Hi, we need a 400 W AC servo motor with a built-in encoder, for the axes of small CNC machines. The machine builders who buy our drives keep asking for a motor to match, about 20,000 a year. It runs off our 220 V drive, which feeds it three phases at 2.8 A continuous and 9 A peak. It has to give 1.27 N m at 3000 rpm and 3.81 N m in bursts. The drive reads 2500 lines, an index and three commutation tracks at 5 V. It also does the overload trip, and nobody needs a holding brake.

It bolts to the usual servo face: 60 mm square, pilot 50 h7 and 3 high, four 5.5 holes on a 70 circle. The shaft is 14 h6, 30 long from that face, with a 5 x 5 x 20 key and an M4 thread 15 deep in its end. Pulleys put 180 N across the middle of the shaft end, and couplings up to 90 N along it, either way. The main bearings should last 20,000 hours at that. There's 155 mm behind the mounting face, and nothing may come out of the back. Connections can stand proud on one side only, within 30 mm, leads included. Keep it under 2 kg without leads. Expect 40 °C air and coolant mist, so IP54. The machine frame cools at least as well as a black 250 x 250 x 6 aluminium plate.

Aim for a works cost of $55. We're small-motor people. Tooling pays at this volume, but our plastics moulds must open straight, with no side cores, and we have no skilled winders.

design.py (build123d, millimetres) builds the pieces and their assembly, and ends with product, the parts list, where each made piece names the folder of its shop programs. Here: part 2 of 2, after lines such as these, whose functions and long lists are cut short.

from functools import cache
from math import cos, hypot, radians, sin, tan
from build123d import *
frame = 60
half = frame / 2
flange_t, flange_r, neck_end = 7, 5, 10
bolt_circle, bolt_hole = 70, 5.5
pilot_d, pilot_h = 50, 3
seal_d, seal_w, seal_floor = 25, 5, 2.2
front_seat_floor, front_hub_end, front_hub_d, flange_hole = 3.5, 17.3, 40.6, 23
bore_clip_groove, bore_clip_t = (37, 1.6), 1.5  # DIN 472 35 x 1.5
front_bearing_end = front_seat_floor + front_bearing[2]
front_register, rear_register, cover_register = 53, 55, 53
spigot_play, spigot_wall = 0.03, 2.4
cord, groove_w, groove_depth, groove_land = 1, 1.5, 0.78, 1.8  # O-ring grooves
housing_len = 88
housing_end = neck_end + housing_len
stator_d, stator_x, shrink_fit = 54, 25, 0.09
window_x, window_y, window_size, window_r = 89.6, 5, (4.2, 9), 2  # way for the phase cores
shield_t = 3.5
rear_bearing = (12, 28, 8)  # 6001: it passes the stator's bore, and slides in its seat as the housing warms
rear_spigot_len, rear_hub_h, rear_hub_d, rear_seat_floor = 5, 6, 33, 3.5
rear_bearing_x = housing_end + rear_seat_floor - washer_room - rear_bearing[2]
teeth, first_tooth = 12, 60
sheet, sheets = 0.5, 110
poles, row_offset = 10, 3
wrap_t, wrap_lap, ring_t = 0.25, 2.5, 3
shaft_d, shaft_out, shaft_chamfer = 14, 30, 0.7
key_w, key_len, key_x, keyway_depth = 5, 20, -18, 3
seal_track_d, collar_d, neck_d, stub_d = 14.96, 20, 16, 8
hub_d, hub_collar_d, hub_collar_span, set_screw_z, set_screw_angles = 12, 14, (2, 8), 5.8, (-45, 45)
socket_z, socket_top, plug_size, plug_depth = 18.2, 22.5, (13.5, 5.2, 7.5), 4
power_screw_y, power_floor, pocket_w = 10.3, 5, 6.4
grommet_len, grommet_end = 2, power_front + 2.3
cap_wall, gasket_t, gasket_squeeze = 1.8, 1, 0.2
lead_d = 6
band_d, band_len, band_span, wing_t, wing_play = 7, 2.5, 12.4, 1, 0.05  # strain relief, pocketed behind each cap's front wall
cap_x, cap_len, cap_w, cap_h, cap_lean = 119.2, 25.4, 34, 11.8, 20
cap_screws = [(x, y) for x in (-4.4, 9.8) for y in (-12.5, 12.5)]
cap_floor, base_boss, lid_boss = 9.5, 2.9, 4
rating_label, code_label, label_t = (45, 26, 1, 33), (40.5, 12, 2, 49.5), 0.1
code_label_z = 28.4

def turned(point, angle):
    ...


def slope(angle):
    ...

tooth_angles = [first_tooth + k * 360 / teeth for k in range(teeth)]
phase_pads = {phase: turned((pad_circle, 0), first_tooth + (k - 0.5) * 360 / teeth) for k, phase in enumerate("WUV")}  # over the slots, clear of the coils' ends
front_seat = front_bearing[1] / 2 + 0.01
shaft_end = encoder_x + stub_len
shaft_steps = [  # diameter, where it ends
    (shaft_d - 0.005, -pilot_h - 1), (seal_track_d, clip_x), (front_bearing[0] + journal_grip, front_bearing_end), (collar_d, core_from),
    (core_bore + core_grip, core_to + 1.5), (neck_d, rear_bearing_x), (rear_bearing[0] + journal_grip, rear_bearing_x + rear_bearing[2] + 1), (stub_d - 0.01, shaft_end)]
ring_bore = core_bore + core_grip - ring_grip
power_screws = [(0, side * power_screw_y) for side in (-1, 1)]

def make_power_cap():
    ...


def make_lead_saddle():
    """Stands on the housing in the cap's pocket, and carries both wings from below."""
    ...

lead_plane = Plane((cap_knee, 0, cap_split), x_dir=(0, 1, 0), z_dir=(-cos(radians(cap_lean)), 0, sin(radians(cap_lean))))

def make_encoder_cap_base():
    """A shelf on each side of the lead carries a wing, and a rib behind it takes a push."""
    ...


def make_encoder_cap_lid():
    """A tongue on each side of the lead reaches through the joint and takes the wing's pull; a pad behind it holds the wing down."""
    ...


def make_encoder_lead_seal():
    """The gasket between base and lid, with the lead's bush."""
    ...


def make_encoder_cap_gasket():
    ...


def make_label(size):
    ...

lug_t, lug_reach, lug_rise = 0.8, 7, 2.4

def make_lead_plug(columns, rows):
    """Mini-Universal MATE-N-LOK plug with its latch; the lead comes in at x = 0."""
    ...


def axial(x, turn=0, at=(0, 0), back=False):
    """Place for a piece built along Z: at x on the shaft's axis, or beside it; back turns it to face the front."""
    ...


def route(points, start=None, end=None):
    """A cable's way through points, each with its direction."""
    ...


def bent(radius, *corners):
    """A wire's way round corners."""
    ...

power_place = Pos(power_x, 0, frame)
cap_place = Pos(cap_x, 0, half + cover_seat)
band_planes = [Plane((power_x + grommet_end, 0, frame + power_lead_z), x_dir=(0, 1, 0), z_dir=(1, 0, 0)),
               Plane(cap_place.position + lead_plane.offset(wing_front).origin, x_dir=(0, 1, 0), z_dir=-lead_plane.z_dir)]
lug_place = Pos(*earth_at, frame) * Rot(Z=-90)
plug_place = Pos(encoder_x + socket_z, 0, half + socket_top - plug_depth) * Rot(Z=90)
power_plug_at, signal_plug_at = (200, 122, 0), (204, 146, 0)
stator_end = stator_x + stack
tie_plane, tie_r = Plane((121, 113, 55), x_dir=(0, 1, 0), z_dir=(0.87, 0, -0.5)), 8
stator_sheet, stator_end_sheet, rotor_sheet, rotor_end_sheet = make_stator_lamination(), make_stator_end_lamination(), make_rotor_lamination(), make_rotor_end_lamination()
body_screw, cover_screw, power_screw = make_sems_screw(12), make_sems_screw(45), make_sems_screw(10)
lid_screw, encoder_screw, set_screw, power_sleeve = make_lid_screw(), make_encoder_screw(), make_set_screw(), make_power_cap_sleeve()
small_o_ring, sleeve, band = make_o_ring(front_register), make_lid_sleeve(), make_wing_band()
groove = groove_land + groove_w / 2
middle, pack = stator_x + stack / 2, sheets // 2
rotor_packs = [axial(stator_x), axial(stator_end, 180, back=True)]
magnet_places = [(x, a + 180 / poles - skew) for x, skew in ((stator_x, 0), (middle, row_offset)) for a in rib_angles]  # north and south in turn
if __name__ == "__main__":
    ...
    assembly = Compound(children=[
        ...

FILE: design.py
        power_place * make_power_cap(),  # Power cap-1
        power_place * Pos(grommet_end + band_len / 2) * make_lead_saddle(),  # Lead saddle-1
        *[power_place * Pos(x, y) * power_sleeve for x, y in power_screws],  # Power cap sleeve
        *[power_place * Pos(x, y, power_floor) * power_screw for x, y in power_screws],  # Power cap screw
        cap_place * make_encoder_cap_gasket(),  # Encoder cap gasket-1
        cap_place * make_encoder_cap_base(),  # Encoder cap base-1
        cap_place * make_encoder_lead_seal(),  # Encoder lead seal-1
        cap_place * make_encoder_cap_lid(),  # Encoder cap lid-1
        *[cap_place * Pos(x, y) * sleeve for x, y in cap_screws],  # Lid sleeve
        *[plane.location * band for plane in band_planes],  # Wing band
        *[cap_place * Pos(x, y, cap_floor) * lid_screw for x, y in cap_screws],  # Lid screw
        Pos(rating_label[3], -1.5, frame) * make_label(rating_label),  # Rating label-1
        Pos(code_label[3], -half, code_label_z) * Rot(X=90) * make_label(code_label),  # Code label-1
        Pos(*power_plug_at) * make_lead_plug(2, 2),  # Power plug-1
        Pos(*signal_plug_at) * make_lead_plug(5, 3),  # Signal plug-1
        *[place * Pos(Z=k * sheet) * rotor_sheet for place in rotor_packs for k in range(pack - 1)],  # Rotor lamination
        *[place * Pos(Z=(pack - 1) * sheet) * rotor_end_sheet for place in rotor_packs],  # Rotor end lamination
        *[axial(stator_x + k * sheet, a) * stator_sheet for a in tooth_angles for k in range(sheets - 1)],  # Stator lamination
        *[axial(stator_end - sheet, a) * stator_end_sheet for a in tooth_angles],  # Stator end lamination
    ])

    def copies(name, count, first=1):
        return [f"{name}-{n}" for n in range(first, first + count)]

    def put(names, way, travel):
        return {"put": [names] if isinstance(names, str) else names, "from": list(way), "travel": travel}

    def made(folder, material, finish, **more):
        return {"folder": folder, "material": material, "finish": finish, **more}

    def bought(name, material, finish, grams, **more):
        return {"bought": name, "material": material, "finish": finish, "grams": grams, **more}

    def sems(length):
        thread = {"male": True, "d": 3, "pitch": 0.5, "from": [0, 0, 0], "to": [0, 0, 1 - length]}
        return bought(f"socket cap screw M3x{length} with captive spring washer", "bolt steel 23MnB4", "zinc steel", round(0.6 + 0.045 * length, 1), threads=[thread])

    def held(point):
        """A face in the chain that sets the wave washer's room."""
        return {"at": list(point), "place": 0.05}

    def groove_root(register, z):
        return {"at": [register / 2 - groove_depth, 0, z], "size": [-0.03, 0.03], "ra": 1.6}

    FRONT, REAR, TOP = (-1, 0, 0), (1, 0, 0), (0, 0, 1)
    BLACK, NYLON, RUBBER = "#17171b paint", "#1b1b1f plastic", "black rubber"
    ENCODER = "hollow-shaft encoder 35 mm, bore 8 H7, 2500 lines with index and UVW for 10 poles, 5 V RS-422, 100 C, with its own bearings, slotted spring plate and socket"
    stacks = [[*copies("Stator lamination", sheets - 1, 1 + t * (sheets - 1)), f"Stator end lamination-{t + 1}"] for t in range(teeth)]
    cores = [[*copies("Rotor lamination", pack - 1, 1 + k * (pack - 1)), f"Rotor end lamination-{k + 1}"] for k in range(2)]
    rotor_sheets, magnets, coils = cores[0] + cores[1], copies("Rotor magnet", 2 * poles), copies("Stator coil", teeth)

    def die_pack(name, names, way):
        """The die presses each blank on to the one before, and drops the finished pack."""
        return {"group": name, "steps": [{"put": names[-1:]}, *[put(sheet_name, way, 2) for sheet_name in names[-2::-1]]]}

    def wound_tooth(t):
        """Pack, liners, insulators and pins; then the coil is wound on."""
        across = (0, *turned((0, 1), tooth_angles[t]))
        liners, insulators = copies("Slot liner", 2, 2 * t + 1), copies("Tooth insulator", 2, 2 * t + 1)
        return {"group": f"tooth {t + 1}", "steps": [
            {"put": [f"@pack {t + 1}"]}, put(liners[0], across, 8), put(liners[1], [-c for c in across], 8), put(insulators[0], FRONT, 6), put(insulators[1], REAR, 6),
            put(copies("Terminal pin", 2, 2 * t + 1), REAR, 6), {"put": [coils[t]], "in_place": "wound"}]}

    stator_joins = [join for t in range(teeth) for join in (
        *[[stacks[t][k], stacks[t - 1][k], "weld"] for k in (0, -1)],  # laser tacks on the closed ring's back
        *[[coils[t], name, "tie"] for name in copies("Tooth insulator", 2, 2 * t + 1) + copies("Slot liner", 2, 2 * t + 1)],
        *[join for name in copies("Terminal pin", 2, 2 * t + 1) for join in (
            [name, f"Tooth insulator-{2 * t + 2}", "press"], [name, coils[t], "solder"], [name, "Connection board-1", "solder"])])]

    power_jacket_end, signal_jacket_end = (plane.offset(band_len + 0.3) for plane in band_planes)
    power_mouth, signal_mouth = (tuple(plane.offset(-reach).origin) for plane, reach in zip(band_planes, (5.3, 8.2)))
    power_lead = [tuple(power_jacket_end.origin), power_mouth, (56.5, 2.5, 67), (45.5, 12, 68.5), (41.5, 26.5, 70.5), (47.5, 40.5, 70), (69, 57, 62), (90.5, 67, 46.5), (108, 71.5, 28),
                  (135.5, 73.5, 10.5), (156.5, 86.5, 11), (161.5, 101.5, 26), (149.5, 108, 42.5), (119, 110, 52), (94.5, 107, 69.5), (78, 105.5, 77.5), (62, 105.5, 82), (45, 110, 80.5),
                  (31, 119, 74), (24.5, 135, 64), (34, 158, 54), (53.5, 171.5, 53.5), (72, 168.5, 62), (84, 145.5, 71), (95, 127.5, 69), (119, 116, 52), (156, 123, 37),
                  (177, 120.5, 15.5), (*power_plug_at[:2], 4.9)]
    signal_lead = [tuple(signal_jacket_end.origin), signal_mouth, (94, 0.5, 74), (75, 1, 78.5), (53.5, -1, 81), (39.5, 6, 81), (33, 21.5, 79.5), (39.5, 37, 76.5), (62.5, 54.5, 71.5),
                   (94.5, 72, 61.5), (125, 74.5, 48.5), (162, 63.5, 31), (180, 80, 21), (175, 104.5, 24), (154, 114.5, 45), (123, 110, 58), (95, 115, 72.5), (72, 120, 82),
                   (51.5, 124.5, 88), (30, 122, 85.5), (14, 124.5, 74), (11, 135, 57), (23.5, 144, 45.5), (41.5, 149.5, 48), (55, 150.5, 61.5), (64.5, 147, 72.5), (75.5, 142.5, 79),
                   (88.5, 137, 79), (102.5, 127, 72.5), (123, 116, 58), (159.5, 128, 40.5), (179.5, 139.5, 16), (*signal_plug_at[:2], 7)]
    twist_tie = [tuple(tie_plane.from_local_coords(p)) for p in [*[(*turned((tie_r, 0), 90 + a), a / 240) for a in range(0, 316, 45)], (1.5, tie_r + 0.5, 0.5), (0, tie_r + 1, -3)]]

    # The power lead's cores run unbroken through the window to their terminals. The earth core lies in a bow, so that it is the last to go taut.
    wire_d, core_pitch, core_x, earth_bow = 1.6, 1.8, window_x + 0.4, 11.3
    v_start, u_start, w_start, earth_start = (power_jacket_end.from_local_coords((a * core_pitch / 2, b * core_pitch / 2)) for a, b in ((-1, -1), (-1, 1), (1, 1), (1, -1)))
    phase_cores = [
        {"d": wire_d, "finish": colour + " plastic",
         "through": bent(3 * wire_d, start, (core_x, window_y + core_pitch * k, start.Z), (core_x, window_y + core_pitch * k, half + 24.5), (core_x, y, half + z))}
        for k, start, (y, z), colour in zip((1, 0, -1), (w_start, u_start, v_start), phase_pads.values(), ("blue", "red", "white"))]
    lug_mouth = (lug_place * Pos(-lug_reach, 0, lug_rise)).position
    earth_core = {"d": wire_d, "finish": "green plastic", "through": bent(3 * wire_d, earth_start, lug_mouth + (0, earth_bow, 0), lug_mouth)}
    plug_top = plug_place.position + (0, 0, plug_size[2])
    loop_x, loop_z = cap_x + cap_len / 2 - cap_wall - 1, plug_top.Z + 3.7
    signal_pairs = [
        {"d": 1.2, "finish": colour + " plastic",
         "through": bent(3.6, signal_jacket_end.from_local_coords(place), (loop_x, 1.5 * k, loop_z + 8.6), (loop_x, 1.5 * k, loop_z), (plug_top.X, 1.5 * k, loop_z), (plug_top.X, 1.5 * k, plug_top.Z))}
        for k, place, colour in zip(range(-3, 4), ((-1.5, 0), (-0.75, 1.3), (-0.75, -1.3), (0, 0), (0.75, -1.3), (0.75, 1.3), (1.5, 0)),
                                    ("blue", "green", "yellow", "red", "brown", "grey", "white"))]

    product = {
        "name": "AC servo motor with encoder, 60 mm flange, 400 W",
        "yearly": 20000,
        "part_of": "CNC machine axis",
        "stands": False,
        "mounted": ["Front flange-1"],
        "pieces": {
            "Housing": made("housing", "aluminium 6063-T6", BLACK),
            "Front flange": made("front_flange", "aluminium A380", "aluminium", inside=BLACK),
            "Rear shield": made("rear_shield", "aluminium A380", BLACK),
            "Encoder cover": made("encoder_cover", "aluminium A380", BLACK),
            "Stator lamination": made("stator_lamination", "electrical steel M400-50A", "steel"),
            "Stator end lamination": made("stator_end_lamination", "electrical steel M400-50A", "steel"),
            "Bore liner": made("bore_liner", "PET", "#e8dcb8 plastic", flexible=True),  # self-adhesive aramid and polyester laminate with a lapped seam
            "Slot liner": made("slot_liner", "PET", "#e8dcb8 plastic", flexible=True),  # aramid and polyester laminate
            "Tooth insulator": made("tooth_insulator", "PBT-GF30 V0", "#e9e4d4 plastic"),
            "Connection board": made("connection_board", "FR4", "green plastic"),
            "Shaft": made("shaft", "steel C45", "steel"),
            "Rotor lamination": made("rotor_lamination", "electrical steel M400-50A", "steel"),
            "Rotor end lamination": made("rotor_end_lamination", "electrical steel M400-50A", "steel"),
            "Balance ring": made("balance_ring", "brass C360", "brass"),
            "Power cap": made("power_cap", "PA6-GF30 V0", NYLON),
            "Power cap sleeve": made("power_cap_sleeve", "brass C360", "brass"),
            "Lead saddle": made("lead_saddle", "PA6-GF30 V0", NYLON),
            "Power cap seal": made("power_cap_seal", "rubber NBR", RUBBER),
            "Encoder cap base": made("encoder_cap_base", "PA6-GF30", NYLON),
            "Encoder cap lid": made("encoder_cap_lid", "PA6-GF30", NYLON),
            "Encoder lead seal": made("encoder_lead_seal", "rubber NBR", RUBBER),
            "Encoder cap gasket": made("encoder_cap_gasket", "rubber NBR", RUBBER),
            "Lid sleeve": made("lid_sleeve", "brass C360", "brass"),
            "Rating label": made("rating_label", "PET", "#c9cddb plastic"),
            "Code label": made("code_label", "PET", "#e6e6ea plastic"),
            "Stator coil": bought("enamelled copper wire 0.4 mm grade 2, class F, 75 turns wound on the tooth", "copper", "copper", 12),  # only the wire is bought
            "Terminal pin": bought("tinned brass terminal pin 1 x 6, knurled foot", "brass C260", "tin", 0.04),
            "Phase terminal": bought("forked solder terminal for 0.75 mm2, tinned brass", "brass C260", "tin", 0.07),
            "Rotor magnet": bought("NdFeB N42SH arc magnet 27.5 x 8.2 x 2.7, nickel plated", "NdFeB", "nickel", 4.2),
            "Magnet wrap": bought("glass banding tape, wound and cured", "glass fibre", "#c8b878 plastic", 2.4),  # only the tape is bought
            "Key": bought("parallel key DIN 6885 A 5x5x20", "steel C45", "steel", 3.7),
            "Front bearing inner ring": {"bought": "BEARING 6202"},
            "Front bearing outer ring": {"bought": "BEARING 6202"},
            "Rear bearing inner ring": {"bought": "BEARING 6001"},
            "Rear bearing outer ring": {"bought": "BEARING 6001"},
            "Wave washer": bought("wave spring washer for 6001, 27 x 21 x 0.3, free height 2.5, 50 N at 1.5", "spring steel", "blackened steel", 0.5, flexible=True),
            "Shaft circlip": bought("circlip DIN 471 15x1", "spring steel", "blackened steel", 0.7, flexible=True),
            "Bore circlip": bought("circlip DIN 472 35x1.5", "spring steel", "blackened steel", 3.4, flexible=True),
            "Shaft seal": bought("radial shaft seal TC 15x25x5 NBR", "rubber NBR", RUBBER, 3),
            "O-ring 51": {"bought": "ORING 51x1"},
            "O-ring 53": {"bought": "ORING 53x1"},
            "Encoder body": bought(ENCODER, "aluminium 6061-T6", "black plastic", 45),
            "Encoder hub": bought(ENCODER, "stainless steel 303", "steel", 13, threads=[
                {"male": False, "d": 3, "pitch": 0.5, "from": [*turned((0, hub_collar_d / 2), a), set_screw_z], "to": [*turned((0, stub_d / 2 - 0.5), a), set_screw_z]} for a in set_screw_angles]),
            "Encoder spring plate": bought(ENCODER, "stainless spring steel 301", "steel", 1.8, flexible=True),
            "Encoder plug": bought("latching crimp plug for the encoder's socket, 16 ways at 1.5 pitch, 2 A, 105 C", "PBT", "white plastic", 0.4),
            "Power plug": bought("AMP 172167-1 plug, 4 ways, 600 V 9 A", "PA6", "white plastic", 4),  # PA6 stands for the nylon grade of both plugs
            "Signal plug": bought("AMP 172171-1 plug, 15 ways", "PA6", "white plastic", 9),
            "Wing band": bought("crimp-on strain relief wing band for 6 mm cable", "brass C260", "brass", 0.3),
            "Earth lug": bought("ring terminal M3 for 0.75 mm2, tinned copper", "copper", "tin", 0.3),
            "Body screw": sems(12),
            "Cover screw": sems(45),
            "Earth screw": sems(5),
            "Power cap screw": sems(10),  # set with sealing thread lock, as its hole opens into the motor
            "Lid screw": {"bought": "ISO7045 M2.5x16"},  # likewise
            "Encoder screw": {"bought": "ISO4762 M2.5x5"},  # set with thread lock
            "Hub set screw": {"bought": "ISO4026 M3x3"},  # likewise
        },
        "bodies": {
            "frame": ["Housing-1"],
            "rotor": ["Shaft-1", "Key-1", *rotor_sheets, *magnets, "Magnet wrap-1", *copies("Balance ring", 2), "Front bearing inner ring-1", "Rear bearing inner ring-1",
                      "Shaft circlip-1", "Encoder hub-1", *copies("Hub set screw", 2)],
        },
        "joins": [
            *[[a, b, "press"] for names in (*stacks, *cores) for a, b in zip(names, names[1:])],
            *stator_joins,
            *[[name, "Connection board-1", "solder"] for name in copies("Phase terminal", 3)],
            ["Bore liner-1", "Housing-1", "glue"],
            ["Housing-1", stacks[0][sheets // 2], "press"],
            *[[name, "Shaft-1", "press"] for name in (*rotor_sheets, *copies("Balance ring", 2), "Front bearing inner ring-1", "Rear bearing inner ring-1", "Key-1")],
            *[["Magnet wrap-1", name, "glue"] for name in (*magnets, *copies("Balance ring", 2))],  # the magnets are also glued to the core
            ["Shaft circlip-1", "Shaft-1", "snap"],
            ["Bore circlip-1", "Front flange-1", "snap"],
            ["Front bearing outer ring-1", "Front flange-1", "glue"],  # retaining compound takes up the circlip's end play
            ["Shaft seal-1", "Front flange-1", "press"],
            ["Encoder plug-1", "Encoder body-1", "press"],  # the plug latches
            ["Rating label-1", "Housing-1", "glue"],
            ["Code label-1", "Housing-1", "glue"],
        ],
        "joints": [{"name": "shaft", "type": "hinge", "on": "frame", "moves": "rotor", "at": [0, 0, half], "axis": [1, 0, 0]}],
        "drives": [{"joint": "shaft", "by": ["Stator coil-1", "Rotor magnet-1"], "rated": 1.27, "peak": 3.81, "speed": 18000, "brake": False}],  # at the rated 3000 rpm
        "tools": [{"on": "Shaft-1", "at": [-shaft_out / 2, 0, half], "payload_kg": 18}],  # 180 N across the middle of the shaft's end
        # Motor rail: 220 V three phase from the separate servo drive, 2.8 A rated and 9 A at peak. Power plug (9 A) pins 1, 2, 3 and the red, white and blue
        #   0.75 mm2 cores carry U, V, W to the terminals of the connection board; pin 4 and the green core earth the housing at a screw of its own.
        # Encoder rail: 5 V, 0.15 A from the drive's encoder input. Signal plug, shielded lead of seven pairs, encoder plug: one pair feeds the encoder,
        #   six return A, B, Z, U, V, W from its line drivers.
        # Overload trip and emergency stop are the drive's, which cuts the motor rail. This version has no brake, fan or heat sensor.
        "cables": [
            {"d": lead_d, "finish": "#232329 rubber", "through": route(power_lead, start=FRONT, end=REAR)},
            {"d": lead_d, "finish": "#232329 rubber", "through": route(signal_lead, start=tuple(lead_plane.z_dir), end=REAR)},
            *phase_cores, earth_core, *signal_pairs,
            {"d": 1.2, "finish": "black plastic", "through": route(twist_tie)},  # the twist tie round the looped leads
        ],
        "order": [
            *[die_pack(f"pack {t + 1}", names, FRONT) for t, names in enumerate(stacks)], die_pack("front core", cores[0], FRONT), die_pack("rear core", cores[1], REAR),
            *[wound_tooth(t) for t in range(teeth)],
            {"group": "board", "steps": [{"put": ["Connection board-1"]}, put(copies("Phase terminal", 3), REAR, 5)]},
            {"group": "stator", "steps": [{"put": ["@tooth 1"]}, *[put(f"@tooth {t + 1}", REAR, 72) for t in range(1, teeth)], put("@board", REAR, 8)]},
            {"group": "front", "steps": [{"put": ["Front flange-1"]}, put(["Front bearing inner ring-1", "Front bearing outer ring-1"], REAR, 16), put("Bore circlip-1", REAR, 6), put("O-ring 51-1", REAR, 10)]},
            {"group": "rotor", "steps": [
                {"put": ["Shaft-1"]}, put("Balance ring-1", REAR, 105), put("@front core", REAR, 102), put("@rear core", REAR, 75),
                *[put(name, (0, *turned((1, 0), a)), 6) for name, (_, a) in zip(magnets, magnet_places)],
                put("Balance ring-2", REAR, 48), {"put": ["Magnet wrap-1"], "in_place": "wound"}, put(["Rear bearing inner ring-1", "Rear bearing outer ring-1"], REAR, 35),
                put("@front", FRONT, 50),  # pressed on by a sleeve that bears on the inner ring, through the seal's bore
                put("Shaft circlip-1", FRONT, 35), put("Shaft seal-1", FRONT, 35)]},
            {"group": "rear", "steps": [{"put": ["Rear shield-1"]}, put("O-ring 53-1", FRONT, 10), put("O-ring 51-2", REAR, 10), put("Wave washer-1", FRONT, 12)]},
            {"put": ["Housing-1"]},
            put("@stator", REAR, 85),  # on a mandrel that sets its terminals under the window
            put("Bore liner-1", REAR, 20),
            put("Power cap seal-1", TOP, 12), put("Lead saddle-1", TOP, 10), put("Wing band-1", TOP, 10),  # seal and band come on the lead; its cores are soldered through the housing's open end
            put("Earth lug-1", TOP, 5), put("Earth screw-1", TOP, 10), put("Power cap-1", TOP, 14), put(copies("Power cap sleeve", 2), TOP, 14), put(copies("Power cap screw", 2), TOP, 20),
            put("@rear", REAR, 12), put(copies("Body screw", 4, 5), REAR, 15),
            put("@rotor", FRONT, 118), put(copies("Body screw", 4), FRONT, 20),  # held between centres against the magnets' pull, until both ends are in their seats
            put(["Encoder body-1", "Encoder hub-1", "Encoder spring plate-1"], REAR, 24),
            # Direct current holds the rotor; the hub is turned on its round stub to the U edge and locked, then the body is trimmed in its slots.
            *[put(name, (0, *turned((0, 1), a)), 30) for name, a in zip(copies("Hub set screw", 2), set_screw_angles)], put(copies("Encoder screw", 2), REAR, 32),
            put("Encoder cover-1", REAR, 32), put(copies("Cover screw", 4), REAR, 52),
            put("Encoder cap gasket-1", TOP, 5), put("Encoder cap base-1", TOP, 12), put("Encoder plug-1", TOP, 24),
            put("Encoder lead seal-1", TOP, 12), put("Wing band-2", (slope(cap_lean), 0, 1), 12),
            put("Encoder cap lid-1", TOP, 12), put(copies("Lid sleeve", 4), TOP, 14), put(copies("Lid screw", 4), TOP, 22),
            put("Key-1", TOP, 6), put("Rating label-1", TOP, 5), put("Code label-1", (0, -1, 0), 5),
            put(["Power plug-1", "Signal plug-1"], REAR, 10),
        ],
        "show": [{"move": {"shaft": 720}, "seconds": 2}, {"move": {"shaft": 630}, "seconds": 0.8}, {"move": {"shaft": 540}, "seconds": 0.8}, {"move": {"shaft": -360}, "seconds": 1.6},
                 {"move": {"shaft": 0}, "seconds": 1}],
        "carries": [{"on": ["Shaft-1"], "newtons": 180}],
        "spec": {"grams": 1700, "volts": 220, "watts": 400, "rpm": 3000, "ip": 54, "ambient": 40, "mates": [["Front flange-1", f"PCD {bolt_circle}"]],
                 "loads": [{"on": "Shaft-1", "newtons": 90, "way": list(REAR), "at": [-shaft_out, 0, half]}, {"joint": "shaft", "newton_metres": 3.81}]},
        "tolerances": {
            "Front flange": {"general": "ISO 2768-mK", "datums": [[0, pilot_d / 2 + 2, 0], [pilot_d / 2 - 0.01, 0, -2]], "features": [
                {"at": [pilot_d / 2 - 0.01, 0, -2], "size": [-0.005, 0.02]},  # h7
                {"at": [(front_register - spigot_play) / 2, 0, neck_end + 1], "size": "h7"},
                {"at": [front_seat, 0, neck_end], "size": [-0.02, 0.005], "position": 0.04, "ra": 0.8},  # H7
                {"at": [seal_d / 2, 0, 0], "size": "H8", "position": 0.1, "ra": 1.6},  # DIN 3760
                {"at": [bore_clip_groove[0] / 2, 0, front_bearing_end + bore_clip_groove[1] / 2], "size": "H12"},
                groove_root(front_register, neck_end + groove),
                held((front_seat - 2, 0, front_seat_floor)), held((0, half - 1.5, neck_end))]},
            "Housing": {"general": "ISO 2768-mK", "datums": [[0, half - 1.5, 0], [stator_d / 2, 0, housing_len / 2]], "features": [
                {"at": [stator_d / 2, 0, housing_len / 2], "size": "H6", "ra": 1.6},
                {"at": [front_register / 2, 0, 4], "size": "H7", "position": 0.03},
                {"at": [rear_register / 2, 0, housing_len - 3], "size": "H7", "position": 0.03},
                held((0, half - 1, housing_len))]},
            "Rear shield": {"general": "ISO 2768-mK", "datums": [[0, half - 1, 0], [(rear_register - spigot_play) / 2, 0, -1]], "features": [
                {"at": [(rear_register - spigot_play) / 2, 0, -1], "size": "h7"},
                {"at": [(cover_register - spigot_play) / 2, 0, shield_t + 1], "size": "h7"},
                {"at": [rear_bearing[1] / 2, 0, 0], "size": "H7", "position": 0.03, "ra": 0.8},
                groove_root(rear_register, -groove), groove_root(cover_register, shield_t + groove),
                held((rear_bearing[1] / 2 - 2, 0, rear_seat_floor))]},
            "Encoder cover": {"general": "ISO 2768-mK", "datums": [[0, half - 1.5, 0], [cover_register / 2, 0, 3]], "features": [{"at": [cover_register / 2, 0, 3], "size": "H7"}]},
            "Shaft": {"general": "ISO 2768-mK", "datums": [[collar_d / 2 - 1, 0, front_bearing_end], [shaft_steps[2][0] / 2, 0, neck_end]], "features": [
                {"at": [shaft_steps[0][0] / 2, 0, key_x], "size": [-0.006, 0.005], "ra": 0.8},  # h6
                {"at": [0, shaft_d / 2 - 1, key_x + key_len / 2], "size": [-0.012, 0.018]},  # the keyway's width, P9
                {"at": [seal_track_d / 2, 0, 0], "size": "h9", "ra": 0.4},  # plunge ground for the seal
                {"at": [shaft_steps[2][0] / 2, 0, neck_end], "size": [-0.004, 0.004], "ra": 0.4},  # k5
                {"at": [shaft_steps[6][0] / 2, 0, housing_end], "size": [-0.004, 0.004], "ra": 0.4},  # k5
                {"at": [shaft_steps[4][0] / 2, 0, middle], "size": "js5"},
                {"at": [shaft_steps[7][0] / 2, 0, shaft_end - 5], "size": [-0.004, 0.005], "position": 0.02},  # g6
                held((neck_d / 2 - 1, 0, rear_bearing_x))]},
            "Balance ring": {"general": "ISO 2768-mK", "features": [{"at": [ring_bore / 2, 0, ring_t / 2], "size": "H6"}]},
        },
    }
